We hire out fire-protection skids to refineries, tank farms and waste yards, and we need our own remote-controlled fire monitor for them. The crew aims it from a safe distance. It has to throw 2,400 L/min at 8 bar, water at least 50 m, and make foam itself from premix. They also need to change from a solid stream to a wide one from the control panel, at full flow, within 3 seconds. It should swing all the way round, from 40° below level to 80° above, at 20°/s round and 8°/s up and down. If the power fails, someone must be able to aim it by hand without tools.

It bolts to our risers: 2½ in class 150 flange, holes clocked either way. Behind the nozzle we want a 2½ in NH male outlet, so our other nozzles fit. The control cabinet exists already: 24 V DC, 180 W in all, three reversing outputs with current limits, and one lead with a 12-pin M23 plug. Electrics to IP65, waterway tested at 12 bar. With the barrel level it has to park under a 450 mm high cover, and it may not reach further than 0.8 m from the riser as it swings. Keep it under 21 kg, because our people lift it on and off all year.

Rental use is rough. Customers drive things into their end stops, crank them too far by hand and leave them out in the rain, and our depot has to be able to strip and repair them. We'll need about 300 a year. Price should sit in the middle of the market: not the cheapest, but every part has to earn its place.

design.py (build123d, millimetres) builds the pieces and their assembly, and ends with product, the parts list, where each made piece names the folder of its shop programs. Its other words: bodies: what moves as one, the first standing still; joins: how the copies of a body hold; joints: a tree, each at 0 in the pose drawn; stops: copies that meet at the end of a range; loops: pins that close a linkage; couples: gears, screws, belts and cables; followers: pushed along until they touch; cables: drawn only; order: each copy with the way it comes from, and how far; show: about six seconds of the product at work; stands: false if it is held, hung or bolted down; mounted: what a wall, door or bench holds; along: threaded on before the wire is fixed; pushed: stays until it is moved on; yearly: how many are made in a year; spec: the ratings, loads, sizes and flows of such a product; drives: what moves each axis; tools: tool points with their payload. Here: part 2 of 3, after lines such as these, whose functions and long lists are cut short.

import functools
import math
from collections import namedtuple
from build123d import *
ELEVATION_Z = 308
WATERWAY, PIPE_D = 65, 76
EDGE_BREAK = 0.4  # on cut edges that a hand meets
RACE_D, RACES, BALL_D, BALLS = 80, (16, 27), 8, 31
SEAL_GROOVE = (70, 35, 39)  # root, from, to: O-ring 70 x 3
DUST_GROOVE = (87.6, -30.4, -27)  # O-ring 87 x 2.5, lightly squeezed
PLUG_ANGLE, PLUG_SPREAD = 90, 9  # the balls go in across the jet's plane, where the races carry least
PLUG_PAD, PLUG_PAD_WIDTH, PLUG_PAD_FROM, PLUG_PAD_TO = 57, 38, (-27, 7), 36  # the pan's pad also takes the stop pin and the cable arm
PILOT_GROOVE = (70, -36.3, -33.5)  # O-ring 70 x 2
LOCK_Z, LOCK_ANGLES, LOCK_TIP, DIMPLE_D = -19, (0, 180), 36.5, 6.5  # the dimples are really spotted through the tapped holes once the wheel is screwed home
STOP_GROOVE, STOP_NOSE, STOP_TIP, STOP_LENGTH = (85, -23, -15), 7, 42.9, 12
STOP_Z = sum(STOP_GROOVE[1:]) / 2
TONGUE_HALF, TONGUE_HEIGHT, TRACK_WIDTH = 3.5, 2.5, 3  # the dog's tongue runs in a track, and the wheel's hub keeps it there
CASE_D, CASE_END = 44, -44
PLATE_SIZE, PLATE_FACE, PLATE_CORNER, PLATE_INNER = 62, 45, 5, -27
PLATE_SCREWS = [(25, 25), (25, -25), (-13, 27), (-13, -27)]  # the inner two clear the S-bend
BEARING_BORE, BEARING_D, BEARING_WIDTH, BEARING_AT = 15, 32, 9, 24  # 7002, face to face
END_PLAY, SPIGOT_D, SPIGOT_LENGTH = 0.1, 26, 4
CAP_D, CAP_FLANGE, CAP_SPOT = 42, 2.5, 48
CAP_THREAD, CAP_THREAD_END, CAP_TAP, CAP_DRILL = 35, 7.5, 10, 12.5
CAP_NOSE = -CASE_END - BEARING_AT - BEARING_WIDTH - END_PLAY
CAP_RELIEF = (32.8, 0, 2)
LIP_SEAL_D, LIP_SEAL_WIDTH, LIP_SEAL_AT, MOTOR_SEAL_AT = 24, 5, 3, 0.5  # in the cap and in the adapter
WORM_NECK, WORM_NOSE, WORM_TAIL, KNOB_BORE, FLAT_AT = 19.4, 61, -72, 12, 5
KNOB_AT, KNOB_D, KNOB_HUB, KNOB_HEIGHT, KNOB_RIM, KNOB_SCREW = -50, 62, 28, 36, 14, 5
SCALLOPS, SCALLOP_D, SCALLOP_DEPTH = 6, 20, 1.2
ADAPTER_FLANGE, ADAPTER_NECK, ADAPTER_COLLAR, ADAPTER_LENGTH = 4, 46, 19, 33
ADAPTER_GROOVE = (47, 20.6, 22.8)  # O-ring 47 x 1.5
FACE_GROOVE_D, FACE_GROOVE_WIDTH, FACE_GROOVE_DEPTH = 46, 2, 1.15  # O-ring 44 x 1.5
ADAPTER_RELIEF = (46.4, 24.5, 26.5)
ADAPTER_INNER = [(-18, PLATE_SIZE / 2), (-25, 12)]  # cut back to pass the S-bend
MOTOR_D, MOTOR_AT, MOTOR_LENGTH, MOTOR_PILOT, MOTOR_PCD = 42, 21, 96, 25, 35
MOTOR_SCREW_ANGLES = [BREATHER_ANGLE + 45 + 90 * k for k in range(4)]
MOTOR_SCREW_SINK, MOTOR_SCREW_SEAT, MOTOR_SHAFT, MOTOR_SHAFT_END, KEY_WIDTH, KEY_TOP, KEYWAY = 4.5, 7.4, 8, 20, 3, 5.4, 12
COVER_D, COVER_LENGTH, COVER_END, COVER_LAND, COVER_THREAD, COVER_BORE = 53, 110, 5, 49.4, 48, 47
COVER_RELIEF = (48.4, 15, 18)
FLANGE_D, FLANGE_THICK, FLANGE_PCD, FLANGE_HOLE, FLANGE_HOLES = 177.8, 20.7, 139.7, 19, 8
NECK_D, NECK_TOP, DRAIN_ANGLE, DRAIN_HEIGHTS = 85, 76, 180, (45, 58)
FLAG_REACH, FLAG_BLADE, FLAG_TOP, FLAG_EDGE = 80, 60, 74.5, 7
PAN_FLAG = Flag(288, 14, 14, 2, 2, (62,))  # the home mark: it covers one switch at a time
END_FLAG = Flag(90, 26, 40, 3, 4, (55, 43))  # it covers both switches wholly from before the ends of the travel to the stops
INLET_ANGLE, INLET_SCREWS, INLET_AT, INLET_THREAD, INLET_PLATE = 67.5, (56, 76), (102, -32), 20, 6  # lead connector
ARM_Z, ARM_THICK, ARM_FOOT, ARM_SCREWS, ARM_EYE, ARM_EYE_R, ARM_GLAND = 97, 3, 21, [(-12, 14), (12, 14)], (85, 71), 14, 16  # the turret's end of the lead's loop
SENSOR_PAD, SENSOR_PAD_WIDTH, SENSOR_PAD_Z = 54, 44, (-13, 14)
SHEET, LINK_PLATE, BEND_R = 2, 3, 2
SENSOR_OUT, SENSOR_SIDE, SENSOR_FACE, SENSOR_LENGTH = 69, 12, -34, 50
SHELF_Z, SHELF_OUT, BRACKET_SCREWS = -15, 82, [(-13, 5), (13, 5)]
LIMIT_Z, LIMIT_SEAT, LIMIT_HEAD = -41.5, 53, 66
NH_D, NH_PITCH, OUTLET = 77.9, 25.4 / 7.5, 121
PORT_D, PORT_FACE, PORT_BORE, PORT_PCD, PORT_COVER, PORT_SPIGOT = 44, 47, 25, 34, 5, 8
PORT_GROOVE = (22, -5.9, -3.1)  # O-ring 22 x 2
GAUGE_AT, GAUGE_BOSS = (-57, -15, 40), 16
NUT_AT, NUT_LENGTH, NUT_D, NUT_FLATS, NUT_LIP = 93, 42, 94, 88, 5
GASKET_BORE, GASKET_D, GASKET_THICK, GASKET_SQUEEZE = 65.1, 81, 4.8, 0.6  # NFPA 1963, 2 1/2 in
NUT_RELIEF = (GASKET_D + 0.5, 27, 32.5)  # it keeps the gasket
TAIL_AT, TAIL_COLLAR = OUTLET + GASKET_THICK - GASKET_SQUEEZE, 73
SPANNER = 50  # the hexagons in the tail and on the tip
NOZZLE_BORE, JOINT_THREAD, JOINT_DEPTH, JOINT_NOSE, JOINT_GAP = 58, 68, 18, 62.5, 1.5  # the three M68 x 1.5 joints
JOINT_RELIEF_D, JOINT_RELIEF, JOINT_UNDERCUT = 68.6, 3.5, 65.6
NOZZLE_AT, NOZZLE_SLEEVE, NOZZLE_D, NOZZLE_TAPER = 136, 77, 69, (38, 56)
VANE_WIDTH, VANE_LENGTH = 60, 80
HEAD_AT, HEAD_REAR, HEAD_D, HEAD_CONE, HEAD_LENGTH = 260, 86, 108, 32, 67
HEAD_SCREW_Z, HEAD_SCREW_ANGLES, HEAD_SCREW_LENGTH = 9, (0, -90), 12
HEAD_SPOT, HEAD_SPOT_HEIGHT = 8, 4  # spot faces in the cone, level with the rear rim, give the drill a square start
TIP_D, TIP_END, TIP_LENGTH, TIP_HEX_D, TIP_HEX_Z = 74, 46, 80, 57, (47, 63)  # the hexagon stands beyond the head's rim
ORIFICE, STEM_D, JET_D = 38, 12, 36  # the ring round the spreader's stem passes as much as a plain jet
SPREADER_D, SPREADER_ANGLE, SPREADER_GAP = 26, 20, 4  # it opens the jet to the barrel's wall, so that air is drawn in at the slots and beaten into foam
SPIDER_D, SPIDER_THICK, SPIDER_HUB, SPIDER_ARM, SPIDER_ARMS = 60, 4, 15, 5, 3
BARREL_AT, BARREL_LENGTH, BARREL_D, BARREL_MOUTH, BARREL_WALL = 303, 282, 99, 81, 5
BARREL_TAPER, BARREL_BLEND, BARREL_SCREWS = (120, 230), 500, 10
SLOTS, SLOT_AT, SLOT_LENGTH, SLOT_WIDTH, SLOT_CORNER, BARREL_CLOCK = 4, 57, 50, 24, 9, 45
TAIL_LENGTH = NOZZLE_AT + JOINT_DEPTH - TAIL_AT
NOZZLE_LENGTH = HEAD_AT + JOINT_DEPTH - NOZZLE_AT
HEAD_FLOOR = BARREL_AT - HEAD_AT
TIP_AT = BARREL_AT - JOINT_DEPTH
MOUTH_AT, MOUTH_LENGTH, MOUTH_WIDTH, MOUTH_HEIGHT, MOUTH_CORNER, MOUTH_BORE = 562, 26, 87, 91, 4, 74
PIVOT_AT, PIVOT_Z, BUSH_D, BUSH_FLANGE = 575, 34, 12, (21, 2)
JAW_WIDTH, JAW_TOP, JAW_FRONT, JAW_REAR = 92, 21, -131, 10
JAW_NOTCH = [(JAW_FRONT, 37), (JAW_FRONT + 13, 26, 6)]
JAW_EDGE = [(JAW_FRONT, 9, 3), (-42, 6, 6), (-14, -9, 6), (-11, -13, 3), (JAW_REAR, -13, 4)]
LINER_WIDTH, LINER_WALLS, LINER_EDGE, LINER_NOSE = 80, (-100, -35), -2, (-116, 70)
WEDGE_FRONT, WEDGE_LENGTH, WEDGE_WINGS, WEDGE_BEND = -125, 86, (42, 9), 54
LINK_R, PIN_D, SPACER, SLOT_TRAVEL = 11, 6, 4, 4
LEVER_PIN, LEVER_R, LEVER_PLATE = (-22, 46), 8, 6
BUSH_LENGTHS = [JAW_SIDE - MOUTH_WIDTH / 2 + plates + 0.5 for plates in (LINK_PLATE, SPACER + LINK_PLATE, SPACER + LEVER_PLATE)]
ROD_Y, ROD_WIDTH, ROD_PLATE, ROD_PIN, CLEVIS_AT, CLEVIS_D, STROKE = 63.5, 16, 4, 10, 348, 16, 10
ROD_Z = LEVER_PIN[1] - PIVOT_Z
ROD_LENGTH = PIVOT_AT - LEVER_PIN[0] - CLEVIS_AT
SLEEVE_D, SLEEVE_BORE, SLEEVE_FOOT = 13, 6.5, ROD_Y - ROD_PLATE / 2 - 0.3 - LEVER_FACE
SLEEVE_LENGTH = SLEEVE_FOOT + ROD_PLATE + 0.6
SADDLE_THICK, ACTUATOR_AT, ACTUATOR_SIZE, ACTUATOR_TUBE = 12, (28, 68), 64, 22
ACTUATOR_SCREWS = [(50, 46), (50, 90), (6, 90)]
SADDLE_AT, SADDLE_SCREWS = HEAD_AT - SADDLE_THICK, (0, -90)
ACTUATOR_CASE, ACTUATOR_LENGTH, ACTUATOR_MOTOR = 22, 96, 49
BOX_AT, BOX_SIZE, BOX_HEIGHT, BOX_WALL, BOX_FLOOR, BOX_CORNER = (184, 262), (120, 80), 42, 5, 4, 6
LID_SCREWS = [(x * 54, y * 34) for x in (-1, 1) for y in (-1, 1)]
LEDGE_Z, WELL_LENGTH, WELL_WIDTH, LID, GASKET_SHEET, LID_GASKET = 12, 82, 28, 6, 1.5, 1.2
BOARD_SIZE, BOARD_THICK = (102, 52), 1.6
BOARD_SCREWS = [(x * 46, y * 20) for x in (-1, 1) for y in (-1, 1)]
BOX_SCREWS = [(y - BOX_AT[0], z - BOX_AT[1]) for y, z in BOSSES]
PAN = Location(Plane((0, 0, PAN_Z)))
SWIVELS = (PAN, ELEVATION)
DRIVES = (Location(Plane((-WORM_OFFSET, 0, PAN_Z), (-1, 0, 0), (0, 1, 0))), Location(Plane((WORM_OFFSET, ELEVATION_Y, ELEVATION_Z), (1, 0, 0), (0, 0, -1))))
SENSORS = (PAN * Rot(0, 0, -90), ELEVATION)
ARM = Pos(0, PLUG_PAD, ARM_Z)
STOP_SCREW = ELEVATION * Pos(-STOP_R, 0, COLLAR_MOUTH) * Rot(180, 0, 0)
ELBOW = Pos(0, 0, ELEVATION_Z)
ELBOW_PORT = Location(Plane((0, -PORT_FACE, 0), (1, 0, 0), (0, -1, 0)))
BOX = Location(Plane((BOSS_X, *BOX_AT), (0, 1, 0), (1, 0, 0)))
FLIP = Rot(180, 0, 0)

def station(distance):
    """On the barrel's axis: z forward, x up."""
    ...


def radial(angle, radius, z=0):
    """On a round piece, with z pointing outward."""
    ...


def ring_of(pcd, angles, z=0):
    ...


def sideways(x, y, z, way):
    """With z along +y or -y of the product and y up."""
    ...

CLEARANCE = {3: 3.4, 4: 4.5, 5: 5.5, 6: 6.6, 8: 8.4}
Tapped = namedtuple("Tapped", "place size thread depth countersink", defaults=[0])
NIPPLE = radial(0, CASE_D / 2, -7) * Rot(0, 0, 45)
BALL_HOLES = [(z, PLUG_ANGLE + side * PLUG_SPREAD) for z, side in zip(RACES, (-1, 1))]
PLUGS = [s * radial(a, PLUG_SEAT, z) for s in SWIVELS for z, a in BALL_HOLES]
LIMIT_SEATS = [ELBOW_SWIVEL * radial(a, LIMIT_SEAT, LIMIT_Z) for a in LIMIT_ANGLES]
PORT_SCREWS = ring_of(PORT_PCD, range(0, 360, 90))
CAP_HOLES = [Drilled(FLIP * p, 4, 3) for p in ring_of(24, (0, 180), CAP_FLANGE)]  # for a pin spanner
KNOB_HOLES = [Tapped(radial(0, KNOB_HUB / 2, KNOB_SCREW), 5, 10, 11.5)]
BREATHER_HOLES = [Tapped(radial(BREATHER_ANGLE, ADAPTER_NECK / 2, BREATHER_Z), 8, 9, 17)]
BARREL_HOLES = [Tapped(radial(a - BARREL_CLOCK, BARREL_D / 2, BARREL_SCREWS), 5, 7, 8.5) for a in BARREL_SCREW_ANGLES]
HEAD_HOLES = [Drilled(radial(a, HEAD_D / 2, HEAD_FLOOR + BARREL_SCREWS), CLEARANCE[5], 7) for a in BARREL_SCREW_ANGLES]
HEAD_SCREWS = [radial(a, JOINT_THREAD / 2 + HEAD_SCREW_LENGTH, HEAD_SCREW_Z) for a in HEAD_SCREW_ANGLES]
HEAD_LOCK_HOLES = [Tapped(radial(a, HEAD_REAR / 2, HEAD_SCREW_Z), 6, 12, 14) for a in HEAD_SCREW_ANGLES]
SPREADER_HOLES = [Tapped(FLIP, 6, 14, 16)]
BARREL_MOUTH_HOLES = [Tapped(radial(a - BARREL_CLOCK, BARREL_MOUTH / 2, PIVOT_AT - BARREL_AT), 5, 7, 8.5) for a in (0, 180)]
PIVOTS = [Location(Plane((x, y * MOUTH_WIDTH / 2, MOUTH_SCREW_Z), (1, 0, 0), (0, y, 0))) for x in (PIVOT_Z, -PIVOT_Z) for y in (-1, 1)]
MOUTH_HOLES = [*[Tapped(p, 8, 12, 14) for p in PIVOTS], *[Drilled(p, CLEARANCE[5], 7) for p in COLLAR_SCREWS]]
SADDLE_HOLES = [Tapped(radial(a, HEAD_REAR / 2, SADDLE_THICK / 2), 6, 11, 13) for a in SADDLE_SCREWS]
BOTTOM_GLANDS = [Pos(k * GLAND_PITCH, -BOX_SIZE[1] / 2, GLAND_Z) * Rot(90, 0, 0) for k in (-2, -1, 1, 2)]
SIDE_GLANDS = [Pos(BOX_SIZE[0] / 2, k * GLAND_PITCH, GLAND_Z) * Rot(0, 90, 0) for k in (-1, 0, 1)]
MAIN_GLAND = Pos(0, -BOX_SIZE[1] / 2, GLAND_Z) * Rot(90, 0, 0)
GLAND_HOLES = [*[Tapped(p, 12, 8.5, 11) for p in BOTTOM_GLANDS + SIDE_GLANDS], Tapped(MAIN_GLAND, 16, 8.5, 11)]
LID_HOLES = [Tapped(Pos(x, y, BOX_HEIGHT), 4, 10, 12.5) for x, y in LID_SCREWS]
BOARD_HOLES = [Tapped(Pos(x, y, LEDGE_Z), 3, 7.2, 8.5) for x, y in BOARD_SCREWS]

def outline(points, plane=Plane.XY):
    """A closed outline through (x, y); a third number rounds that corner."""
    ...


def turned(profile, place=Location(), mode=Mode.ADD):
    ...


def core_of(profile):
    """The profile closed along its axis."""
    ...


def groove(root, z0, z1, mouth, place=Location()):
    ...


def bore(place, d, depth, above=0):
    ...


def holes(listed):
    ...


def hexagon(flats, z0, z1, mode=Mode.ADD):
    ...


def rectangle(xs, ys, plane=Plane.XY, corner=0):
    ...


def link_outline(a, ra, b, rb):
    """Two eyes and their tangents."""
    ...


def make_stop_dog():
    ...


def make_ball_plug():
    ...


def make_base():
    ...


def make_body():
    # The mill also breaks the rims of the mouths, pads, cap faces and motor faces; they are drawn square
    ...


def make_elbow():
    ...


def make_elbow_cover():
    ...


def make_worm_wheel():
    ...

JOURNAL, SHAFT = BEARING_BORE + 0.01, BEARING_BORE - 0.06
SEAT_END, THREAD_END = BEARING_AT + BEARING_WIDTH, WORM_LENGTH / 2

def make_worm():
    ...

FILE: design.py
CAP_OUTSIDE = [(BEARING_D - 1.2, CAP_NOSE), (BEARING_D - 0.2, CAP_NOSE - 0.5), (BEARING_D - 0.2, CAP_THREAD_END), (CAP_THREAD - 2, CAP_THREAD_END), (CAP_THREAD, CAP_THREAD_END - 1), (CAP_THREAD, 0), (CAP_D, 0), (CAP_D, 0.5 - CAP_FLANGE), (CAP_D - 1, -CAP_FLANGE)]
CAP_INSIDE = [(LIP_SEAL_D + 1, CAP_NOSE), (LIP_SEAL_D, CAP_NOSE - 1), (LIP_SEAL_D, LIP_SEAL_AT), (BEARING_BORE + 1, LIP_SEAL_AT), (BEARING_BORE + 1, -CAP_FLANGE)]


def make_worm_cap():
    with BuildPart() as cap:
        turned(CAP_OUTSIDE + CAP_INSIDE[::-1])
        groove(*CAP_RELIEF, CAP_THREAD + 1)
        holes(CAP_HOLES)
    return cap.part


KNOB_OUTSIDE = [(KNOB_HUB - 1, 0), (KNOB_HUB, 0.5), (KNOB_HUB, 9, 3), (KNOB_D - 6, KNOB_HEIGHT - KNOB_RIM), (KNOB_D - 1, KNOB_HEIGHT - KNOB_RIM), (KNOB_D, KNOB_HEIGHT - KNOB_RIM + 0.5), (KNOB_D, KNOB_HEIGHT - 1), (KNOB_D - 2, KNOB_HEIGHT)]
KNOB_DEPTH = KNOB_AT - WORM_TAIL + 2
SCALLOP_PCD = KNOB_D + SCALLOP_D - 2 * SCALLOP_DEPTH


def make_knob():
    with BuildPart() as knob:
        turned(core_of(KNOB_OUTSIDE))
        bore(FLIP, KNOB_BORE, KNOB_DEPTH)
        with PolarLocations(SCALLOP_PCD / 2, SCALLOPS):
            Hole(SCALLOP_D / 2)
        holes(KNOB_HOLES)
    return knob.part


# ---------------------------------------------------------------- Motor adapter and cover
ADAPTER_FRONT = [(COVER_THREAD - 1.4, ADAPTER_LENGTH), (COVER_THREAD, ADAPTER_LENGTH - 0.7), (COVER_THREAD, ADAPTER_RELIEF[1]), (COVER_LAND - 0.1, ADAPTER_RELIEF[1]), (COVER_LAND - 0.1, ADAPTER_COLLAR), (COVER_D, ADAPTER_COLLAR), (COVER_D, ADAPTER_FLANGE)]
ADAPTER_BACK = [(SPIGOT_D - 1.04, -SPIGOT_LENGTH), (SPIGOT_D - 0.04, 0.5 - SPIGOT_LENGTH), (SPIGOT_D - 0.04, 0)]
ADAPTER_INSIDE = [(MOTOR_D + 1.4, ADAPTER_LENGTH), (MOTOR_D + 0.4, ADAPTER_LENGTH - 0.5), (MOTOR_D + 0.4, MOTOR_AT), (MOTOR_PILOT, MOTOR_AT), (MOTOR_PILOT, MOTOR_SEAL_AT + LIP_SEAL_WIDTH + 1),
                  (LIP_SEAL_D, MOTOR_SEAL_AT + LIP_SEAL_WIDTH), (LIP_SEAL_D, MOTOR_SEAL_AT), (BEARING_BORE + 2, MOTOR_SEAL_AT), (BEARING_BORE + 2, -SPIGOT_LENGTH)]
ADAPTER_NECKING = (ADAPTER_NECK, ADAPTER_FLANGE, ADAPTER_COLLAR - 1.5)
MOTOR_SCREWS = ring_of(MOTOR_PCD, MOTOR_SCREW_ANGLES)


def adapter_outline():
    half = [(PLATE_SIZE / 2, PLATE_SIZE / 2, PLATE_CORNER), *[(x, y, 4) for x, y in ADAPTER_INNER]]
    return outline(half + [(x, -y, r) for x, y, r in half[::-1]])


def make_motor_adapter():
    with BuildPart() as adapter:
        extrude(adapter_outline(), ADAPTER_FLANGE)
        turned(core_of(ADAPTER_FRONT))
        turned(core_of(ADAPTER_BACK))
        turned(core_of(ADAPTER_INSIDE), mode=Mode.SUBTRACT)
        for root, z0, z1 in (ADAPTER_NECKING, ADAPTER_GROOVE, ADAPTER_RELIEF):
            groove(root, z0, z1, COVER_D + 1)
        groove(FACE_GROOVE_D - FACE_GROOVE_WIDTH, 0, FACE_GROOVE_DEPTH, FACE_GROOVE_D + FACE_GROOVE_WIDTH)
        with Locations(*PLATE_SCREWS):
            Hole(CLEARANCE[4] / 2, ADAPTER_FLANGE + 1)
        for place in MOTOR_SCREWS:
            bore(place * FLIP, CLEARANCE[4], MOTOR_AT + 0.01)
            bore(place * FLIP, MOTOR_SCREW_SEAT, MOTOR_SCREW_SINK)
        holes(BREATHER_HOLES)
    return adapter.part


COVER_TUBE = COVER_LENGTH - COVER_END
COVER_OUTSIDE = [(COVER_D - 0.6, 0), (COVER_D, 0.3), (COVER_D, COVER_TUBE)]
COVER_INSIDE = [(COVER_LAND + 0.8, 0), (COVER_LAND, 0.8), (COVER_LAND, 6.5), (COVER_THREAD, 7), (COVER_THREAD, COVER_RELIEF[2]), (COVER_BORE, COVER_RELIEF[2]), (COVER_BORE, COVER_TUBE)]
END_SPIGOT = [(COVER_BORE - 1.1, -2), (COVER_BORE - 0.1, -1.5), (COVER_BORE - 0.1, 0), (COVER_D, 0)]
END_OUTSIDE = [(COVER_D - 10, COVER_END), (COVER_D, COVER_END, 4), (COVER_D, 0)]
END_HOLES = [Tapped(Pos(0, 0, COVER_END), 12, 10, 12.5)]


def make_motor_cover():
    with BuildPart() as cover:
        turned(COVER_OUTSIDE + COVER_INSIDE[::-1])
        groove(*COVER_RELIEF, COVER_BORE)
    return cover.part


def make_cover_end():
    with BuildPart() as end:
        turned(core_of(END_SPIGOT + END_OUTSIDE[-2::-1]))
        holes(END_HOLES)
    return end.part


# ---------------------------------------------------------------- Nozzle
def joint_socket(z, way=1):
    """The inside of an M68 x 1.5 socket whose mouth lies at z."""
    return [(JOINT_THREAD, z), (JOINT_THREAD, z + way * JOINT_DEPTH)]


def joint_relief(z, way=1):
    return (JOINT_RELIEF_D, *sorted((z + way * (JOINT_DEPTH - JOINT_RELIEF), z + way * JOINT_DEPTH)))


def joint_spigot(z, way=1):
    """The outside of an M68 x 1.5 spigot whose nose lies at z; the nose leaves room for an O-ring 63 x 2."""
    return [(JOINT_NOSE, z), (JOINT_NOSE, z + way * JOINT_GAP), (JOINT_THREAD - 1.6, z + way * JOINT_GAP), (JOINT_THREAD, z + way * (JOINT_GAP + 0.8)), (JOINT_THREAD, z + way * (JOINT_DEPTH + 0.5))]


def joint_undercut(z, way=1):
    return (JOINT_UNDERCUT, *sorted((z + way * (JOINT_DEPTH - 2.5), z + way * (JOINT_DEPTH + 0.5))))


NUT_OUTSIDE = [(NUT_FLATS - 1, 0), (NUT_D, 3), (NUT_D, NUT_LENGTH - 3), (NUT_FLATS - 1, NUT_LENGTH)]
NUT_INSIDE = [(NH_D + 1.4, 0), (NH_D, 0.7), (NH_D, NUT_RELIEF[2]), (TAIL_COLLAR + 0.6, NUT_RELIEF[2]), (TAIL_COLLAR + 0.6, NUT_LENGTH - NUT_LIP), (JOINT_THREAD + 0.4, NUT_LENGTH - NUT_LIP), (JOINT_THREAD + 0.4, NUT_LENGTH)]


def make_coupling_nut():
    with BuildPart() as nut:
        turned(NUT_OUTSIDE + NUT_INSIDE[::-1])
        groove(*NUT_RELIEF, NH_D - 1)
        with BuildSketch():
            RegularPolygon(NUT_FLATS / 2, 6, major_radius=False)
        extrude(amount=NUT_LENGTH, mode=Mode.INTERSECT)
    return nut.part


TAIL_SHOULDER = NUT_AT + NUT_LENGTH - NUT_LIP - TAIL_AT
TAIL_OUTSIDE = [*joint_spigot(TAIL_LENGTH, -1)[:-1], (JOINT_THREAD, TAIL_SHOULDER + 0.8), (JOINT_THREAD - 0.8, TAIL_SHOULDER + 0.8), (JOINT_THREAD - 0.8, TAIL_SHOULDER), (TAIL_COLLAR, TAIL_SHOULDER), (TAIL_COLLAR, 0.4), (TAIL_COLLAR - 0.8, 0)]
TAIL_INSIDE = [(WATERWAY - 2, 0), (SPANNER, 6), (SPANNER, 15), (NOZZLE_BORE, 23), (NOZZLE_BORE, TAIL_LENGTH)]


def make_coupling_tail():
    with BuildPart() as tail:
        turned(TAIL_OUTSIDE + TAIL_INSIDE)
        groove(*joint_undercut(TAIL_LENGTH, -1), JOINT_THREAD + 1)
        hexagon(SPANNER, 0, TAIL_LENGTH, Mode.SUBTRACT)
    return tail.part


NOZZLE_OUTSIDE = [*joint_spigot(NOZZLE_LENGTH, -1), (NOZZLE_D - 0.1, NOZZLE_LENGTH - JOINT_DEPTH - 1.3), (NOZZLE_D - 0.1, NOZZLE_TAPER[1]), (NOZZLE_SLEEVE, NOZZLE_TAPER[0]), (NOZZLE_SLEEVE, 1), (NOZZLE_SLEEVE - 2, 0)]
NOZZLE_INSIDE = [*joint_socket(0), (VANE_WIDTH, JOINT_DEPTH), (VANE_WIDTH, JOINT_DEPTH + VANE_LENGTH + 0.4), (NOZZLE_BORE, JOINT_DEPTH + VANE_LENGTH + 0.4), (NOZZLE_BORE, NOZZLE_LENGTH)]


def make_nozzle_body():
    with BuildPart() as nozzle:
        turned(NOZZLE_OUTSIDE + NOZZLE_INSIDE)
        groove(*joint_relief(0), JOINT_THREAD - 1)
        groove(*joint_undercut(NOZZLE_LENGTH, -1), JOINT_THREAD + 0.5)
    return nozzle.part


def vane_outline():
    half, slot = VANE_WIDTH / 2 - 0.15, SHEET / 2 + 0.1
    return outline([(-half, 0, 0.6), (-slot, 0), (-slot, VANE_LENGTH / 2 + 0.1), (slot, VANE_LENGTH / 2 + 0.1), (slot, 0), (half, 0, 0.6), (half, VANE_LENGTH, 0.6), (-half, VANE_LENGTH, 0.6)])


def make_vane():
    with BuildPart() as vane:
        extrude(vane_outline(), SHEET)
    return vane.part


HEAD_OUTSIDE = [(HEAD_REAR - 1, 0), (HEAD_REAR, 0.5), (HEAD_REAR, 4), (HEAD_D, HEAD_CONE, 8), (HEAD_D, HEAD_LENGTH - 0.8), (HEAD_D - 1.6, HEAD_LENGTH)]
HEAD_REAR_INSIDE = [*joint_socket(0), (NOZZLE_BORE, JOINT_DEPTH)]
SPIDER_SEAT = HEAD_FLOOR - JOINT_DEPTH - SPIDER_THICK - 0.2
HEAD_FRONT_INSIDE = [(BARREL_D + 1.2, HEAD_LENGTH), (BARREL_D, HEAD_LENGTH - 1), (BARREL_D, HEAD_FLOOR), *joint_socket(HEAD_FLOOR, -1),
                     (SPIDER_D, HEAD_FLOOR - JOINT_DEPTH), (SPIDER_D, SPIDER_SEAT), (NOZZLE_BORE, SPIDER_SEAT)]


def make_nozzle_head():
    with BuildPart() as head:
        turned(HEAD_OUTSIDE + HEAD_FRONT_INSIDE + HEAD_REAR_INSIDE[::-1])
        groove(*joint_relief(0), JOINT_THREAD - 1)
        groove(*joint_relief(HEAD_FLOOR, -1), JOINT_THREAD - 1)
        for hole in HEAD_LOCK_HOLES:
            bore(hole.place * FLIP, HEAD_SPOT, HEAD_SPOT_HEIGHT)
        holes(HEAD_HOLES + HEAD_LOCK_HOLES)
    return head.part


TIP_COLLAR = JOINT_DEPTH + 5
TIP_BACK = [*joint_spigot(0), (TIP_D, JOINT_DEPTH + 0.5)]
TIP_FRONT = [(TIP_END - 1, TIP_LENGTH), (TIP_END, TIP_LENGTH - 0.5), (TIP_END, TIP_HEX_Z[1]), (SPANNER - 1, TIP_HEX_Z[1]), (TIP_HEX_D, TIP_HEX_Z[1] - 2), (TIP_HEX_D, TIP_HEX_Z[0]), (TIP_D, TIP_COLLAR)]
TIP_INSIDE = [(NOZZLE_BORE, 0), (NOZZLE_BORE, 14, 20), (ORIFICE, TIP_LENGTH - 18, 30), (ORIFICE, TIP_LENGTH)]


def make_nozzle_tip():
    with BuildPart() as tip:
        turned(TIP_BACK + TIP_FRONT[::-1] + TIP_INSIDE[::-1])
        groove(*joint_undercut(0), JOINT_THREAD + 1)
        with BuildSketch(Plane.XY.offset(TIP_HEX_Z[0])):
            Circle(TIP_D / 2)
            RegularPolygon(SPANNER / 2, 6, major_radius=False, mode=Mode.SUBTRACT)
        extrude(amount=TIP_LENGTH, mode=Mode.SUBTRACT)
    return tip.part


STEM_LENGTH = TIP_LENGTH + SPREADER_GAP
SPREADER_RIM = STEM_LENGTH + (SPREADER_D - STEM_D) / 2 / math.tan(math.radians(SPREADER_ANGLE))
SPREADER_OUTSIDE = [(STEM_D - 0.6, 0), (STEM_D, 0.3), (STEM_D, STEM_LENGTH, 15), (SPREADER_D, SPREADER_RIM), (SPREADER_D, SPREADER_RIM + 2)]


def make_spreader():
    with BuildPart() as spreader:
        turned(core_of(SPREADER_OUTSIDE))
        holes(SPREADER_HOLES)
    return spreader.part


def make_spider():
    """The tip's nose shuts it into the head."""
    with BuildPart() as spider:
        with BuildSketch() as sketch:
            Circle(SPIDER_HUB / 2)
            with PolarLocations(SPIDER_D / 4 + 1, SPIDER_ARMS, 90):
                Rectangle(SPIDER_D / 2, SPIDER_ARM)
            fillet([v for v in sketch.vertices() if abs(math.hypot(v.X, v.Y) - SPIDER_HUB / 2) < 0.01 and abs(v.Y) > 0.01], 2)
            Circle(SPIDER_D / 2 - 0.15, mode=Mode.INTERSECT)
        extrude(amount=SPIDER_THICK)
        Hole(CLEARANCE[6] / 2)
    return spider.part


BARREL_OUTSIDE = [(BARREL_MOUTH - 1.1, BARREL_LENGTH), (BARREL_MOUTH - 0.1, BARREL_LENGTH - 0.5), (BARREL_MOUTH - 0.1, BARREL_TAPER[1], BARREL_BLEND), (BARREL_D - 0.1, BARREL_TAPER[0], BARREL_BLEND), (BARREL_D - 0.1, 0.6), (BARREL_D - 1.3, 0)]
BARREL_INSIDE = [(BARREL_D - 2 * BARREL_WALL, 0), (BARREL_D - 2 * BARREL_WALL, BARREL_TAPER[0], BARREL_BLEND), (BARREL_MOUTH - 2 * BARREL_WALL, BARREL_TAPER[1], BARREL_BLEND), (BARREL_MOUTH - 2 * BARREL_WALL, BARREL_LENGTH)]
SLOT_ANGLES = [360 * k / SLOTS for k in range(SLOTS)]


def make_barrel():
    with BuildPart() as barrel:
        turned(BARREL_OUTSIDE + BARREL_INSIDE)
        with BuildSketch(*[Plane(radial(a, BARREL_D / 4, SLOT_AT)) for a in SLOT_ANGLES]):
            RectangleRounded(SLOT_LENGTH, SLOT_WIDTH, SLOT_CORNER)
        extrude(amount=BARREL_D / 2, mode=Mode.SUBTRACT)
        chamfer([e for e in barrel.edges(Select.NEW) if math.hypot(e.center().X, e.center().Y) > (BARREL_D - BARREL_WALL) / 2], EDGE_BREAK)
        holes(BARREL_HOLES + BARREL_MOUTH_HOLES)
    return barrel.part


MOUTH_SEAT = BARREL_AT + BARREL_LENGTH - MOUTH_AT


def mouth_outline():
    with BuildSketch() as sketch:
        RectangleRounded(MOUTH_HEIGHT, MOUTH_WIDTH, MOUTH_CORNER)
    return sketch.sketch


def make_mouth_collar():
    with BuildPart() as collar:
        extrude(mouth_outline(), MOUTH_LENGTH)
        turned(core_of([(BARREL_MOUTH + 1, 0), (BARREL_MOUTH, 0.5), (BARREL_MOUTH, MOUTH_SEAT), (MOUTH_BORE, MOUTH_SEAT), (MOUTH_BORE, MOUTH_LENGTH)]), mode=Mode.SUBTRACT)
        rear, *_, front = collar.faces().filter_by(Plane.XY).sort_by(Axis.Z)
        chamfer(rear.outer_wire().edges() + front.edges(), EDGE_BREAK)
        holes(MOUTH_HOLES)
    return collar.part


def saddle_outline():
    (x, y), half = ACTUATOR_AT, ACTUATOR_SIZE / 2
    with BuildSketch() as sketch:
        Circle(HEAD_REAR / 2)
        add(outline([(0, 0), (HEAD_REAR / 2 - 5, 12), (x + half, y - half - 6, 8), (x + half, y + half, PLATE_CORNER), (x - half, y + half, PLATE_CORNER), (x - half, 20)]))
        fillet([v for v in sketch.vertices() if abs(math.hypot(v.X, v.Y) - HEAD_REAR / 2) < 0.01 and v.Y > 1], 8)
    return sketch.sketch


def make_actuator_saddle():
    with BuildPart() as saddle:
        extrude(saddle_outline(), SADDLE_THICK)
        Hole(NOZZLE_D / 2)
        with Locations((ROD_Z, ROD_Y)):
            Hole(ACTUATOR_TUBE / 2)
        with Locations(*ACTUATOR_SCREWS):
            Hole(CLEARANCE[5] / 2)
        holes(SADDLE_HOLES)
    return saddle.part


# ---------------------------------------------------------------- Jaws and linkage
def channel(width, top, edge):
    """A bent U, open downward, across x."""
    outer, inner = width / 2, width / 2 - SHEET
    return outline([(-outer, edge), (-outer, top, BEND_R + SHEET), (outer, top, BEND_R + SHEET), (outer, edge), (inner, edge), (inner, top - SHEET, BEND_R), (-inner, top - SHEET, BEND_R), (-inner, edge)], Plane.YZ)


def make_jaw():
    with BuildPart() as jaw:
        extrude(channel(JAW_WIDTH, JAW_TOP, -JAW_TOP), -JAW_FRONT, both=True)
        extrude(outline([*JAW_EDGE, (JAW_REAR, JAW_TOP + 1), (JAW_FRONT, JAW_TOP + 1)], Plane.XZ), JAW_WIDTH, both=True, mode=Mode.INTERSECT)
        extrude(outline([*JAW_NOTCH, *[(x, -y, *r) for x, y, *r in JAW_NOTCH[::-1]]], Plane.XY.offset(JAW_TOP)), -SHEET, mode=Mode.SUBTRACT)
        with Locations(Plane.XZ):
            Hole(BUSH_D / 2)
    return jaw.part


LINER_TOP = JAW_TOP - SHEET


def make_jaw_liner():
    with BuildPart() as liner:
        extrude(Pos(LINER_WALLS[0], 0, 0) * channel(LINER_WIDTH, LINER_TOP, LINER_EDGE), LINER_WALLS[1] - LINER_WALLS[0])
        extrude(rectangle((LINER_NOSE[0], LINER_WALLS[0]), (-LINER_NOSE[1] / 2, LINER_NOSE[1] / 2), Plane.XY.offset(LINER_TOP)), -SHEET)
    return liner.part


def wedge_wing(length):
    """The inner edge of a wing of that length, across and below the centre of the bend."""
    half = math.radians(WEDGE_BEND / 2)
    return BEND_R * math.sin(half) + length * math.cos(half), BEND_R * math.cos(half) - length * math.sin(half)

def make_jaw_wedge():
    """A roof whose ridge runs along x; it fans the jet out."""
    with BuildPart() as wedge:
        with BuildSketch(Plane.YZ):
            with BuildLine():
                for r in (BEND_R, BEND_R + SHEET):
                    CenterArc((0, 0), r, 90 - WEDGE_BEND / 2, WEDGE_BEND)
                for side in (-1, 1):
                    Line(*[Vector(0, r).rotate(Axis.Z, side * WEDGE_BEND / 2) for r in (BEND_R, BEND_R + SHEET)])
            make_face()
        extrude(amount=WEDGE_LENGTH)
        for side in (-1, 1):
            wing = outline([(0, 0), (WEDGE_LENGTH, 0), (WEDGE_LENGTH, side * WEDGE_WINGS[1]), (0, side * WEDGE_WINGS[0])], Plane.XY.offset(BEND_R))
            extrude(Rot(-side * WEDGE_BEND / 2, 0, 0) * wing, SHEET)
    return wedge.part


WEDGE_TILT = math.degrees(math.atan2(wedge_wing(WEDGE_WINGS[1])[1] - wedge_wing(WEDGE_WINGS[0])[1], WEDGE_LENGTH))
WEDGE = Pos(WEDGE_FRONT, 0, LINER_TOP - SHEET) * FLIP * Rot(0, WEDGE_TILT, 0) * Pos(0, 0, -wedge_wing(WEDGE_WINGS[0])[1])


def link(sketch, thickness, *eyes):
    with BuildPart() as plate:
        extrude(sketch, thickness)
        for x, y, d in eyes:
            with Locations((x, y)):
                Hole(d / 2)
    return plate.part


def make_pin_link():
    return link(link_outline((0, 0), LINK_R, (0, PIVOT_Z), LINK_R - 1), LINK_PLATE, (0, 0, BUSH_D), (0, PIVOT_Z, PIN_D))


def make_slot_link():
    with BuildPart() as plate:
        extrude(link_outline((0, 0), LINK_R, (0, -PIVOT_Z - SLOT_TRAVEL), LEVER_R), LINK_PLATE)
        Hole(BUSH_D / 2)
        with BuildSketch():
            with Locations((0, -PIVOT_Z - 1)):
                SlotCenterToCenter(SLOT_TRAVEL + 2, PIN_D + 0.3, rotation=90)
        extrude(amount=LINK_PLATE, mode=Mode.SUBTRACT)
    return plate.part


def make_jaw_lever():
    return link(link_outline((0, 0), LINK_R, (-LEVER_PIN[0], LEVER_PIN[1]), LEVER_R), LEVER_PLATE, (0, 0, BUSH_D), (-LEVER_PIN[0], LEVER_PIN[1], CLEARANCE[6]))


def make_link_spacer():
    with BuildPart() as spacer:
        Cylinder(LINK_R - 1, SPACER, align=(Align.CENTER, Align.CENTER, Align.MIN))
        Hole(BUSH_D / 2 + 0.25)
    return spacer.part


def make_push_rod():
    return link(link_outline((0, 0), ROD_WIDTH / 2, (ROD_LENGTH, 0), ROD_WIDTH / 2), ROD_PLATE, (0, 0, PIN_D), (ROD_LENGTH, 0, ROD_PIN))


def bush_outside(length):
    return [(BUSH_D - 0.7, 0), (BUSH_D - 0.1, 0.3), (BUSH_D - 0.1, length), (BUSH_FLANGE[0], length), (BUSH_FLANGE[0], length + BUSH_FLANGE[1] - 0.4), (BUSH_FLANGE[0] - 0.8, length + BUSH_FLANGE[1])]


def bush(length):
    with BuildPart() as piece:
        turned(core_of(bush_outside(length)))
        Hole(CLEARANCE[8] / 2)
    return piece.part


def make_short_bush():
    return bush(BUSH_LENGTHS[0])


def make_long_bush():
    return bush(BUSH_LENGTHS[1])


def make_lever_bush():
    return bush(BUSH_LENGTHS[2])


SLEEVE_OUTSIDE = [(ROD_PIN - 0.68, SLEEVE_LENGTH), (ROD_PIN - 0.08, SLEEVE_LENGTH - 0.3), (ROD_PIN - 0.08, SLEEVE_FOOT), (SLEEVE_D, SLEEVE_FOOT), (SLEEVE_D, 0)]


def make_rod_sleeve():
    with BuildPart() as sleeve:
        turned(core_of(SLEEVE_OUTSIDE))
        Hole(SLEEVE_BORE / 2)
    return sleeve.part


# ---------------------------------------------------------------- Brackets and junction box
def make_sensor_bracket():
    out, shelf = SHELF_OUT - SENSOR_PAD, SHELF_Z + SHEET
    with BuildPart() as bracket:
        extrude(outline([(0, SENSOR_PAD_Z[1]), (0, SHELF_Z, BEND_R + SHEET), (out, SHELF_Z), (out, shelf), (SHEET, shelf, BEND_R), (SHEET, SENSOR_PAD_Z[1])], Plane.XZ), SENSOR_PAD_WIDTH / 2, both=True)
        for y, z in BRACKET_SCREWS:
            bore(Pos(SHEET, y, z) * Rot(0, 90, 0), CLEARANCE[5], SHEET)
        for side in (-1, 1):
            bore(Pos(SENSOR_OUT - SENSOR_PAD, side * SENSOR_SIDE, shelf), CLEARANCE[8], SHEET)
    return bracket.part


def flag_of(sizes):
    """From its bend's outer corner: x outward, z up."""
    out, foot, thick = FLAG_REACH - NECK_D / 2, min(sizes.screws) - FLAG_EDGE - FLAG_TOP, sizes.thick
    with BuildPart() as flag:
        extrude(outline([(0, foot), (0, 0, sizes.bend + thick), (out, 0), (out, -thick), (thick, -thick, sizes.bend), (thick, foot)], Plane.XZ), sizes.width / 2, both=True)
        extrude(rectangle((FLAG_BLADE - NECK_D / 2, out), (-sizes.blade / 2, sizes.blade / 2)), -thick)
        for z in sizes.screws:
            bore(Pos(thick, 0, z - FLAG_TOP) * Rot(0, 90, 0), CLEARANCE[4], thick)
    return flag.part


def make_pan_flag():
    return flag_of(PAN_FLAG)


def make_end_flag():
    return flag_of(END_FLAG)


def make_connector_plate():
    with BuildPart() as plate:
        with BuildSketch():
            add(link_outline((INLET_SCREWS[0], 0), 8, (INLET_SCREWS[1] + 8, 0), 9))
            add(link_outline((INLET_SCREWS[1] + 8, 0), 8, INLET_AT, 15))
            with Locations(*[(r, 0) for r in INLET_SCREWS]):
                Circle(CLEARANCE[5] / 2, mode=Mode.SUBTRACT)
            with Locations(INLET_AT):
                Circle(INLET_THREAD / 2 + 0.25, mode=Mode.SUBTRACT)
        extrude(amount=INLET_PLATE)
    return plate.part


def arm_outline(start):
    """The arm's level part, from so far before the pad."""
    with BuildSketch() as sketch:
        add(outline([(-PLUG_PAD_WIDTH / 2, start), (PLUG_PAD_WIDTH / 2, start), (PLUG_PAD_WIDTH / 2, 22), (-PLUG_PAD_WIDTH / 2, 22, 6)]))
        add(link_outline((2, 20), ARM_EYE_R - 2, ARM_EYE, ARM_EYE_R))
        with Locations(ARM_EYE):
            Circle(ARM_GLAND / 2 + 0.25, mode=Mode.SUBTRACT)
    return sketch.sketch


def make_cable_arm():
    """From its bend's outer corner on the pad: y outward, z up."""
    thick = ARM_THICK
    with BuildPart() as arm:
        extrude(outline([(0, ARM_FOOT), (0, 0, 2 * thick), (3 * thick, 0), (3 * thick, thick), (thick, thick, thick), (thick, ARM_FOOT)], Plane.YZ), PLUG_PAD_WIDTH / 2, both=True)
        extrude(arm_outline(2 * thick), thick)
        for x, z in ARM_SCREWS:
            bore(sideways(x, thick, z, 1), CLEARANCE[5], thick)
    return arm.part


def quartered(quarter):
    """An outline that is symmetric about both axes."""
    half = quarter + [(-x, y, r) for x, y, r in quarter[::-1]]
    return outline(half + [(x, -y, r) for x, y, r in half[::-1]])


def box_outline():
    return rectangle(*[(-s / 2, s / 2) for s in BOX_SIZE], corner=BOX_CORNER)


def box_pocket():
    """The room inside, with a post left in each corner for the lid's screws."""
    x, y = (s / 2 - BOX_WALL for s in BOX_SIZE)
    return quartered([(x, y - 7, 3.5), (x - 6.5, y - 7, 2.5), (x - 6.5, y, 3.5)])


def box_well():
    """The room under the board, with a ledge left in each corner for its screws."""
    x, y = (s / 2 - BOX_WALL - 1 for s in BOX_SIZE)
    return quartered([(x, WELL_WIDTH / 2, BOX_CORNER), (WELL_LENGTH / 2, WELL_WIDTH / 2, 3), (WELL_LENGTH / 2, y, BOX_CORNER)])


def make_junction_box():
    with BuildPart() as box:
        extrude(box_outline(), BOX_HEIGHT)
        extrude(Pos(0, 0, LEDGE_Z) * box_pocket(), BOX_HEIGHT, mode=Mode.SUBTRACT)
        extrude(Pos(0, 0, BOX_FLOOR) * box_well(), BOX_HEIGHT, mode=Mode.SUBTRACT)
        with Locations(*BOX_SCREWS):
            Hole(CLEARANCE[5] / 2, BOX_FLOOR + 1)
        holes(GLAND_HOLES + LID_HOLES + BOARD_HOLES)
    return box.part


def make_box_lid():
    return link(box_outline(), LID, *[(x, y, CLEARANCE[4]) for x, y in LID_SCREWS])


def make_box_gasket():
    with BuildPart() as gasket:
        extrude(box_outline(), GASKET_SHEET)
        extrude(box_pocket(), GASKET_SHEET, mode=Mode.SUBTRACT)
        with Locations(*LID_SCREWS):
            Hole(CLEARANCE[4] / 2)
    return gasket.part


def make_junction_board():
    return link(rectangle(*[(-s / 2, s / 2) for s in BOARD_SIZE], corner=2), BOARD_THICK, *[(x, y, 3.2) for x, y in BOARD_SCREWS])


# ---------------------------------------------------------------- Bought parts
KEYS = {3: 2.5, 4: 3, 5: 4, 6: 5, 8: 6, 10: 8}


def shank(d, length):
    return [(d - 1, -length), (d, 0.5 - length), (d, 0)]


def cap_screw(d, length):
    head = {3: 5.5, 4: 7, 5: 8.5, 6: 10, 8: 13}[d]
    with BuildPart() as screw:
        turned(core_of([*shank(d, length), (head, 0), (head, 0.9 * d), (head - 0.2 * d, d)]))
        hexagon(KEYS[d], 0.45 * d, d, Mode.SUBTRACT)
    return screw.part


def button_screw(d, length):
    head, high, key = {4: (7.6, 2.2, 2.5), 5: (9.5, 2.75, 3), 6: (10.5, 3.3, 4)}[d]
    with BuildPart() as screw:
        turned(core_of([*shank(d, length), (head, 0), (head, 0.15 * high), (0.85 * head, 0.65 * high, 0.5 * d), (1.2 * key, high)]))
        hexagon(key, 0.4 * high, high, Mode.SUBTRACT)
    return screw.part


def pivot_bolt(length):
    with BuildPart() as bolt:
        turned(core_of([*shank(8, length), (15, 0), (15, 4.5), (13, 5.3)]))
        hexagon(13, -length, 5.3, Mode.INTERSECT)
    return bolt.part


def set_screw(d, length):
    with BuildPart() as screw:
        turned(core_of(shank(d, length)))
        hexagon(d / 2, -0.39 * min(length, 8), 0, Mode.SUBTRACT)
    return screw.part


def stop_pin():
    with BuildPart() as screw:
        turned(core_of([(STOP_NOSE - 0.6, -STOP_LENGTH), (STOP_NOSE, 0.3 - STOP_LENGTH), (STOP_NOSE, 5 - STOP_LENGTH), (10, 5.5 - STOP_LENGTH), (10, 0)]))
        hexagon(5, -4, 0, Mode.SUBTRACT)
    return screw.part


def nut(d, flats, high):
    with BuildPart() as piece:
        hexagon(flats, 0, high)
        Hole(d / 2)
    return piece.part


def lock_nut():
    with BuildPart() as piece:
        hexagon(10, 0, 5.2)
        turned(core_of([(9.4, 5.2), (9.4, 6.3), (8, 7)]))
        Hole(3)
    return piece.part


def ring(inside, outside, high):
    with BuildPart() as piece:
        turned([(inside, 0), (outside, 0), (outside, high), (inside, high)])
    return piece.part


def o_ring(inside, cord):
    with BuildPart() as piece:
        Torus((inside + cord) / 2, cord / 2)
    return piece.part


def ball():
    with BuildPart() as piece:
        Sphere(BALL_D / 2)
    return piece.part


def e_clip(root, outside, thick):
    with BuildPart() as clip:
        turned([(root, 0), (outside, 0), (outside, thick), (root, thick)])
        extrude(outline([(0, 0), (outside, -0.8 * outside), (outside, 0.8 * outside)]), thick, mode=Mode.SUBTRACT)
    return clip.part


def gland(d):
    flats, high, cable = {12: (15, 22, 6.5), 16: (19, 25, 10)}[d]
    with BuildPart() as piece:
        turned(core_of([(d, -8), (d, 0), (0.8 * flats, 0), (0.8 * flats, 5.5), (1.11 * flats, 5.5), (1.11 * flats, high - 5), (0.8 * flats, high)]))
        hexagon(flats, 0, 3.5)
        Hole(cable / 2)
    return piece.part


def gear_motor():
    with BuildPart() as motor:
        turned(core_of([(MOTOR_PILOT - 0.03, -2), (MOTOR_PILOT - 0.03, 0), (MOTOR_D, 0), (MOTOR_D, 38), (MOTOR_D - 1, 38), (MOTOR_D - 1, MOTOR_LENGTH - 3, 2), (16, MOTOR_LENGTH - 3), (16, MOTOR_LENGTH)]))
        bore(Pos(0, 0, 10), MOTOR_SHAFT + 0.1, 12)
        for place in MOTOR_SCREWS:
            bore(place * FLIP, 4, 11)
    return motor.part


def motor_shaft():
    with BuildPart() as shaft:
        turned(core_of([(MOTOR_SHAFT - 1, -MOTOR_SHAFT_END), (MOTOR_SHAFT - 0.02, 0.5 - MOTOR_SHAFT_END), (MOTOR_SHAFT - 0.02, 9.9)]))
        extrude(rectangle((0, KEY_TOP - 0.2), (0.02 - KEY_WIDTH / 2, KEY_WIDTH / 2 - 0.02), Plane.XY.offset(-6)), -10)
    return shaft.part


def proximity_switch():
    with BuildPart() as switch:
        turned(core_of([(7, 0), (8, 0.5), (8, SENSOR_LENGTH - 3), (6, SENSOR_LENGTH)]))
    return switch.part


def grease_nipple():
    with BuildPart() as nipple:
        turned(core_of([(6, -5), (6, 3), (14, 3), (14, 8), (12, 9), (12, 14, 3), (4, 14)]))
        hexagon(9, 0, 3)
    return nipple.part


def breather():
    with BuildPart() as piece:
        turned(core_of([(8, -6), (8, 1), (11, 1), (11, 20, 2), (4, 20)]))
        hexagon(12, 6, 17)
        bore(Pos(0, 0, 20), 3, 26)
    return piece.part


ACTUATOR_BREATHER = Pos(ACTUATOR_AT[0] + 25, ACTUATOR_AT[1] - ACTUATOR_SIZE / 2, 6 - ACTUATOR_CASE) * Rot(90, 0, 0)
RAM_D, RAM_END = 14, CLEVIS_AT - SADDLE_AT


def actuator_case():
    (x, y), half = ACTUATOR_AT, ACTUATOR_SIZE / 2
    with BuildPart() as case:
        extrude(rectangle((x - half, x + half), (y - half, y + half), corner=PLATE_CORNER), -ACTUATOR_CASE)
        turned(core_of([(ACTUATOR_MOTOR, -ACTUATOR_CASE), (ACTUATOR_MOTOR, 20 - ACTUATOR_LENGTH), (ACTUATOR_MOTOR - 6, 17 - ACTUATOR_LENGTH),
                        (ACTUATOR_MOTOR - 6, 1 - ACTUATOR_LENGTH), (ACTUATOR_MOTOR - 8, -ACTUATOR_LENGTH), (16, -ACTUATOR_LENGTH), (16, -ACTUATOR_LENGTH - 12)]), Pos(x, y))
        turned(core_of([(ACTUATOR_TUBE - 0.1, 0), (ACTUATOR_TUBE - 0.1, 36)]), Pos(ROD_Z, ROD_Y))
        turned(core_of([(RAM_D + 0.1, 36), (RAM_D + 0.1, 24), (RAM_D + 3.2, 24), (RAM_D + 3.2, 18 - STROKE)]), Pos(ROD_Z, ROD_Y), Mode.SUBTRACT)
        for a, b in ACTUATOR_SCREWS:
            bore(Pos(a, b), 5, 10)
        bore(ACTUATOR_BREATHER, 8, 8)
    return case.part


def actuator_ram():
    with BuildPart() as ram:
        turned(core_of([(RAM_D + 3, 18), (RAM_D + 3, 24), (RAM_D, 24), (RAM_D, RAM_END - 14), (CLEVIS_D, RAM_END - 14), (CLEVIS_D, RAM_END + 7)]))
        extrude(rectangle((-CLEVIS_D, CLEVIS_D), (-ROD_PLATE / 2 - 0.3, ROD_PLATE / 2 + 0.3), Plane.XY.offset(RAM_END - 9)), 20, mode=Mode.SUBTRACT)
        for side in (-1, 1):
            extrude(rectangle((-CLEVIS_D, CLEVIS_D), sorted((side * 6, side * 10)), Plane.XY.offset(RAM_END - 9)), 20, mode=Mode.SUBTRACT)
        bore(Pos(0, CLEVIS_D, RAM_END) * Rot(-90, 0, 0), PIN_D, 2 * CLEVIS_D)
    return ram.part


def clevis_pin():
    with BuildPart() as pin:
        turned(core_of([(PIN_D - 1, -15), (PIN_D - 0.08, -14.5), (PIN_D - 0.08, 0), (10, 0), (10, 2)]))
        groove(5, -12.95, -12.2, PIN_D)
    return pin.part


def dowel(d, length):
    with BuildPart() as pin:
        turned(core_of([(d - 1.2, 0), (d, 0.6), (d, length - 0.6), (d - 1.2, length)]))
    return pin.part


def connector():
    with BuildPart() as piece:
        turned(core_of([(INLET_THREAD, -18), (INLET_THREAD, 0), (25, 0), (25, 3), (22, 3), (22, 28, 5), (4, 28)]))
        turned(core_of([(19, 0), (19, 30), (14, 34)]), Pos(0, 0, 16) * Rot(0, 90, 0))
        bore(Pos(0, 0, -18) * FLIP, 16, 10)
    return piece.part


# ---------------------------------------------------------------- Where the copies stand
def middle(groove_sizes):
    return Pos(0, 0, (groove_sizes[1] + groove_sizes[2]) / 2)


def ball_angles(plug_angle):
    """From the plug outward, to the left and right in turn."""
    return [plug_angle + (-1) ** k * ((k + 1) // 2) * 360 / BALLS for k in range(BALLS)]


ADAPTERS = [d * Pos(0, 0, PLATE_FACE) for d in DRIVES]
MOTORS = [a * Pos(0, 0, MOTOR_AT) for a in ADAPTERS]
COVERS = [a * Pos(0, 0, ADAPTER_COLLAR) for a in ADAPTERS]
COVER_GLANDS = [c * Pos(0, 0, COVER_LENGTH) for c in COVERS]
KNOBS = [d * Pos(0, 0, KNOB_AT) * FLIP for d in DRIVES]
BEARINGS = [d * Pos(0, 0, z) for d in DRIVES for z in (-SEAT_END, BEARING_AT)]
SWITCHES = [s * Pos(SENSOR_OUT, side * SENSOR_SIDE, SENSOR_FACE) for s in SENSORS for side in (-1, 1)]
FLAGS = [Rot(0, 0, f.angle) * Pos(NECK_D / 2, 0, FLAG_TOP) for f in (PAN_FLAG, END_FLAG)]
FLAG_SCREWS = [[radial(f.angle, NECK_D / 2 + f.thick, z) for z in f.screws] for f in (PAN_FLAG, END_FLAG)]
INLET = Rot(0, 0, INLET_ANGLE) * Pos(0, 0, FLANGE_THICK)
CONNECTOR = INLET * Pos(*INLET_AT, INLET_PLATE) * Rot(0, 0, -30)
ARM_GLAND_PLACE = ARM * Pos(ARM_EYE) * FLIP
PIVOT_PLACES = [station(MOUTH_AT) * PIVOTS[k] for k in (1, 2, 0, 3)]  # the two without a spacer, the slot link's, the lever's
VANES = [station(NOZZLE_AT + JOINT_DEPTH + 0.2 + z) * Rot(0, 0, a) * Rot(way * 90, 0, 0) * Pos(0, 0, -SHEET / 2) for z, a, way in ((0, 0, 1), (VANE_LENGTH, 90, -1))]
UPPER_Z, LOWER_Z = ELEVATION_Z + PIVOT_Z, ELEVATION_Z - PIVOT_Z
LEVER_X, LEVER_Z = LEVER_PIN[0] - PIVOT_AT, ELEVATION_Z + ROD_Z
SADDLE = station(SADDLE_AT)

if __name__ == "__main__":
    wheel, worm, cap, knob = make_worm_wheel(), make_worm(), make_worm_cap(), make_knob()
    adapter, cover, cover_end = make_motor_adapter(), make_motor_cover(), make_cover_end()
    jaw, liner, wedge, spacer, vane = make_jaw(), make_jaw_liner(), make_jaw_wedge(), make_link_spacer(), make_vane()
    bracket, short_bush, plug = make_sensor_bracket(), make_short_bush(), make_ball_plug()
    race_ball, motor, shaft, switch, small_gland, vent = ball(), gear_motor(), motor_shaft(), proximity_switch(), gland(12), breather()
    inner_ring, outer_ring, switch_nut = ring(BEARING_BORE, 20.4, BEARING_WIDTH), ring(20.9, BEARING_D, BEARING_WIDTH), nut(8, 13, 4)
    lip_seal = ring(SHAFT - 0.4, LIP_SEAL_D + 0.04, LIP_SEAL_WIDTH)
    assembly = Compound(children=[
        Location() * make_base(),  # Base-1
        Location() * make_body(),  # Body-1
        ELBOW * make_elbow(),  # Elbow-1
        *[s * wheel for s in SWIVELS],  # Worm wheel
        *[s * middle(SEAL_GROOVE) * o_ring(70, 3) for s in SWIVELS],  # Swivel seal
        *[s * middle(DUST_GROOVE) * o_ring(87, 2.5) for s in SWIVELS],  # Dust seal
        *[s * middle(PILOT_GROOVE) * o_ring(70, 2) for s in SWIVELS],  # Pilot seal
        *[s * radial(a, LOCK_TIP + 6, LOCK_Z) * set_screw(6, 6) for s in SWIVELS for a in LOCK_ANGLES],  # Wheel lock screw
        *[s * Rot(0, 0, a) * Pos(RACE_D / 2, 0, z) * race_ball for s in SWIVELS for z, hole in BALL_HOLES for a in ball_angles(hole)],  # Ball
        *[p * plug for p in PLUGS],  # Ball plug
        PAN * Pos(0, 0, STOP_GROOVE[1] - TONGUE_HEIGHT + 0.1) * make_stop_dog(),  # Stop dog-1
        PAN * radial(PLUG_ANGLE, STOP_TIP + STOP_LENGTH, STOP_Z) * stop_pin(),  # Stop pin-1
        STOP_SCREW * cap_screw(8, 10),  # Stop screw-1
        *[d * worm for d in DRIVES],  # Worm
        *[b * inner_ring for b in BEARINGS],  # Bearing inner ring
        *[b * outer_ring for b in BEARINGS],  # Bearing outer ring
        *[d * Pos(0, 0, CASE_END) * cap for d in DRIVES],  # Worm cap
        *[d * Pos(0, 0, z) * lip_seal for z in (CASE_END + LIP_SEAL_AT, PLATE_FACE + MOTOR_SEAL_AT) for d in DRIVES],  # Lip seal
        *[k * knob for k in KNOBS],  # Knob
        *[k * radial(0, FLAT_AT + 8, KNOB_SCREW) * set_screw(5, 8) for k in KNOBS],  # Knob screw
        *[d * NIPPLE * grease_nipple() for d in DRIVES],  # Grease nipple
        *[a * adapter for a in ADAPTERS],  # Motor adapter
        *[ADAPTERS[0] * Pos(x, y, ADAPTER_FLANGE) * cap_screw(4, 25) for x, y in PLATE_SCREWS[:2]],  # Pan adapter screw
        *[ADAPTERS[1] * Pos(x, y, ADAPTER_FLANGE) * cap_screw(4, 20) for x, y in PLATE_SCREWS[:2]],  # Elevation adapter screw
        *[a * Pos(x, y, ADAPTER_FLANGE) * cap_screw(4, 12) for a in ADAPTERS for x, y in PLATE_SCREWS[2:]],  # Inner adapter screw
        MOTORS[0] * motor,  # Pan motor-1
        MOTORS[0] * shaft,  # Pan motor shaft-1
        MOTORS[1] * motor,  # Elevation motor-1
        MOTORS[1] * shaft,  # Elevation motor shaft-1
        *[a * p * Pos(0, 0, MOTOR_SCREW_SINK) * FLIP * cap_screw(4, 25) for a in ADAPTERS for p in MOTOR_SCREWS],  # Motor screw
        *[a * middle(ADAPTER_GROOVE) * o_ring(47, 1.5) for a in ADAPTERS],  # Cover seal
        *[a * Pos(0, 0, FACE_GROOVE_DEPTH / 2) * o_ring(44, 1.5) for a in ADAPTERS],  # Adapter seal
        *[c * cover for c in COVERS],  # Motor cover
        *[c * Pos(0, 0, COVER_TUBE) * cover_end for c in COVERS],  # Cover end
        *[a * BREATHER_HOLES[0].place * Rot(0, 0, 30) * vent for a in ADAPTERS],  # Breather
        SADDLE * ACTUATOR_BREATHER * vent,  # Breather-3
        *[p * small_gland for p in COVER_GLANDS + [BOX * g for g in BOTTOM_GLANDS + SIDE_GLANDS]],  # Gland
        *[p * gland(ARM_GLAND) for p in (BOX * MAIN_GLAND, ARM_GLAND_PLACE)],  # Main gland
        ARM * make_cable_arm(),  # Cable arm-1
        ARM * Pos(*ARM_EYE, ARM_THICK) * nut(ARM_GLAND, 20, 4),  # Gland nut-1
        *[ARM * sideways(x, ARM_THICK, z, 1) * button_screw(5, 10) for x, z in ARM_SCREWS],  # Arm screw
        *[s * Pos(SENSOR_PAD, 0, 0) * bracket for s in SENSORS],  # Sensor bracket
        *[s * Pos(SENSOR_PAD + SHEET, y, z) * Rot(0, 90, 0) * button_screw(5, 10) for s in SENSORS for y, z in BRACKET_SCREWS],  # Bracket screw
        *[p * switch for p in SWITCHES],  # Limit switch
        *[p * Pos(0, 0, z - SENSOR_FACE) * switch_nut for z in (SHELF_Z + SHEET, SHELF_Z - 4) for p in SWITCHES],  # Switch nut
        FLAGS[0] * make_pan_flag(),  # Pan flag-1
        FLAG_SCREWS[0][0] * cap_screw(4, 6),  # Flag screw-1
        FLAGS[1] * make_end_flag(),  # End flag-1
        *[p * cap_screw(4, 8) for p in FLAG_SCREWS[1]],  # End flag screw
        *[radial(DRAIN_ANGLE, NECK_D / 2 - 2, z) * set_screw(6, 6) for z in DRAIN_HEIGHTS],  # Drain plug
        INLET * make_connector_plate(),  # Connector plate-1
        *[INLET * Pos(r, 0, INLET_PLATE) * button_screw(5, 16) for r in INLET_SCREWS],  # Plate screw
        CONNECTOR * connector(),  # Connector-1
        CONNECTOR * Pos(0, 0, -INLET_PLATE - 4) * nut(INLET_THREAD, 24, 4),  # Connector nut-1
        BOX * make_junction_box(),  # Junction box-1
        *[BOX * Pos(x, y, BOX_FLOOR) * ring(5.7, 10, 1) for x, y in BOX_SCREWS],  # Box washer
        *[BOX * Pos(x, y, BOX_FLOOR + 1) * cap_screw(5, 12) for x, y in BOX_SCREWS],  # Box screw
        BOX * Pos(0, 0, LEDGE_Z) * make_junction_board(),  # Junction board-1
        *[BOX * Pos(x, y, LEDGE_Z + BOARD_THICK) * cap_screw(3, 8) for x, y in BOARD_SCREWS],  # Board screw
        BOX * Pos(0, 0, BOX_HEIGHT) * make_box_gasket(),  # Box gasket-1
        BOX * Pos(0, 0, BOX_HEIGHT + LID_GASKET) * make_box_lid(),  # Box lid-1
        *[BOX * Pos(x, y, BOX_HEIGHT + LID_GASKET + LID) * button_screw(4, 16) for x, y in LID_SCREWS],  # Lid screw
        ELBOW * ELBOW_PORT * make_elbow_cover(),  # Elbow cover-1
        ELBOW * ELBOW_PORT * middle(PORT_GROOVE) * o_ring(22, 2),  # Elbow cover seal-1
        *[ELBOW * ELBOW_PORT * p * Pos(0, 0, PORT_COVER) * button_screw(4, 12) for p in PORT_SCREWS],  # Elbow cover screw
        ELBOW * Pos(GAUGE_AT) * Pos(0, 0, 0.5) * set_screw(10, 8),  # Gauge plug-1
        *[ELBOW * p * Pos(0, 0, LIMIT_HEAD - LIMIT_SEAT) * cap_screw(8, 20) for p in LIMIT_SEATS],  # Limit bolt
        *[ELBOW * p * nut(8, 13, 6.8) for p in LIMIT_SEATS],  # Limit nut
        station(NUT_AT) * make_coupling_nut(),  # Coupling nut-1
        station(OUTLET - GASKET_SQUEEZE / 2) * ring(GASKET_BORE, GASKET_D, GASKET_THICK),  # Coupling gasket-1
        station(TAIL_AT) * make_coupling_tail(),  # Coupling tail-1
        station(NOZZLE_AT) * make_nozzle_body(),  # Nozzle body-1
        *[p * vane for p in VANES],  # Vane
        *[station(z) * o_ring(63, 2) for z in (NOZZLE_AT + JOINT_DEPTH - JOINT_GAP / 2, HEAD_AT + JOINT_DEPTH - JOINT_GAP / 2, TIP_AT + JOINT_GAP / 2)],  # Nozzle seal
        station(HEAD_AT) * make_nozzle_head(),  # Nozzle head-1
        *[station(HEAD_AT) * p * set_screw(6, HEAD_SCREW_LENGTH) for p in HEAD_SCREWS],  # Head screw
        station(TIP_AT) * make_nozzle_tip(),  # Nozzle tip-1
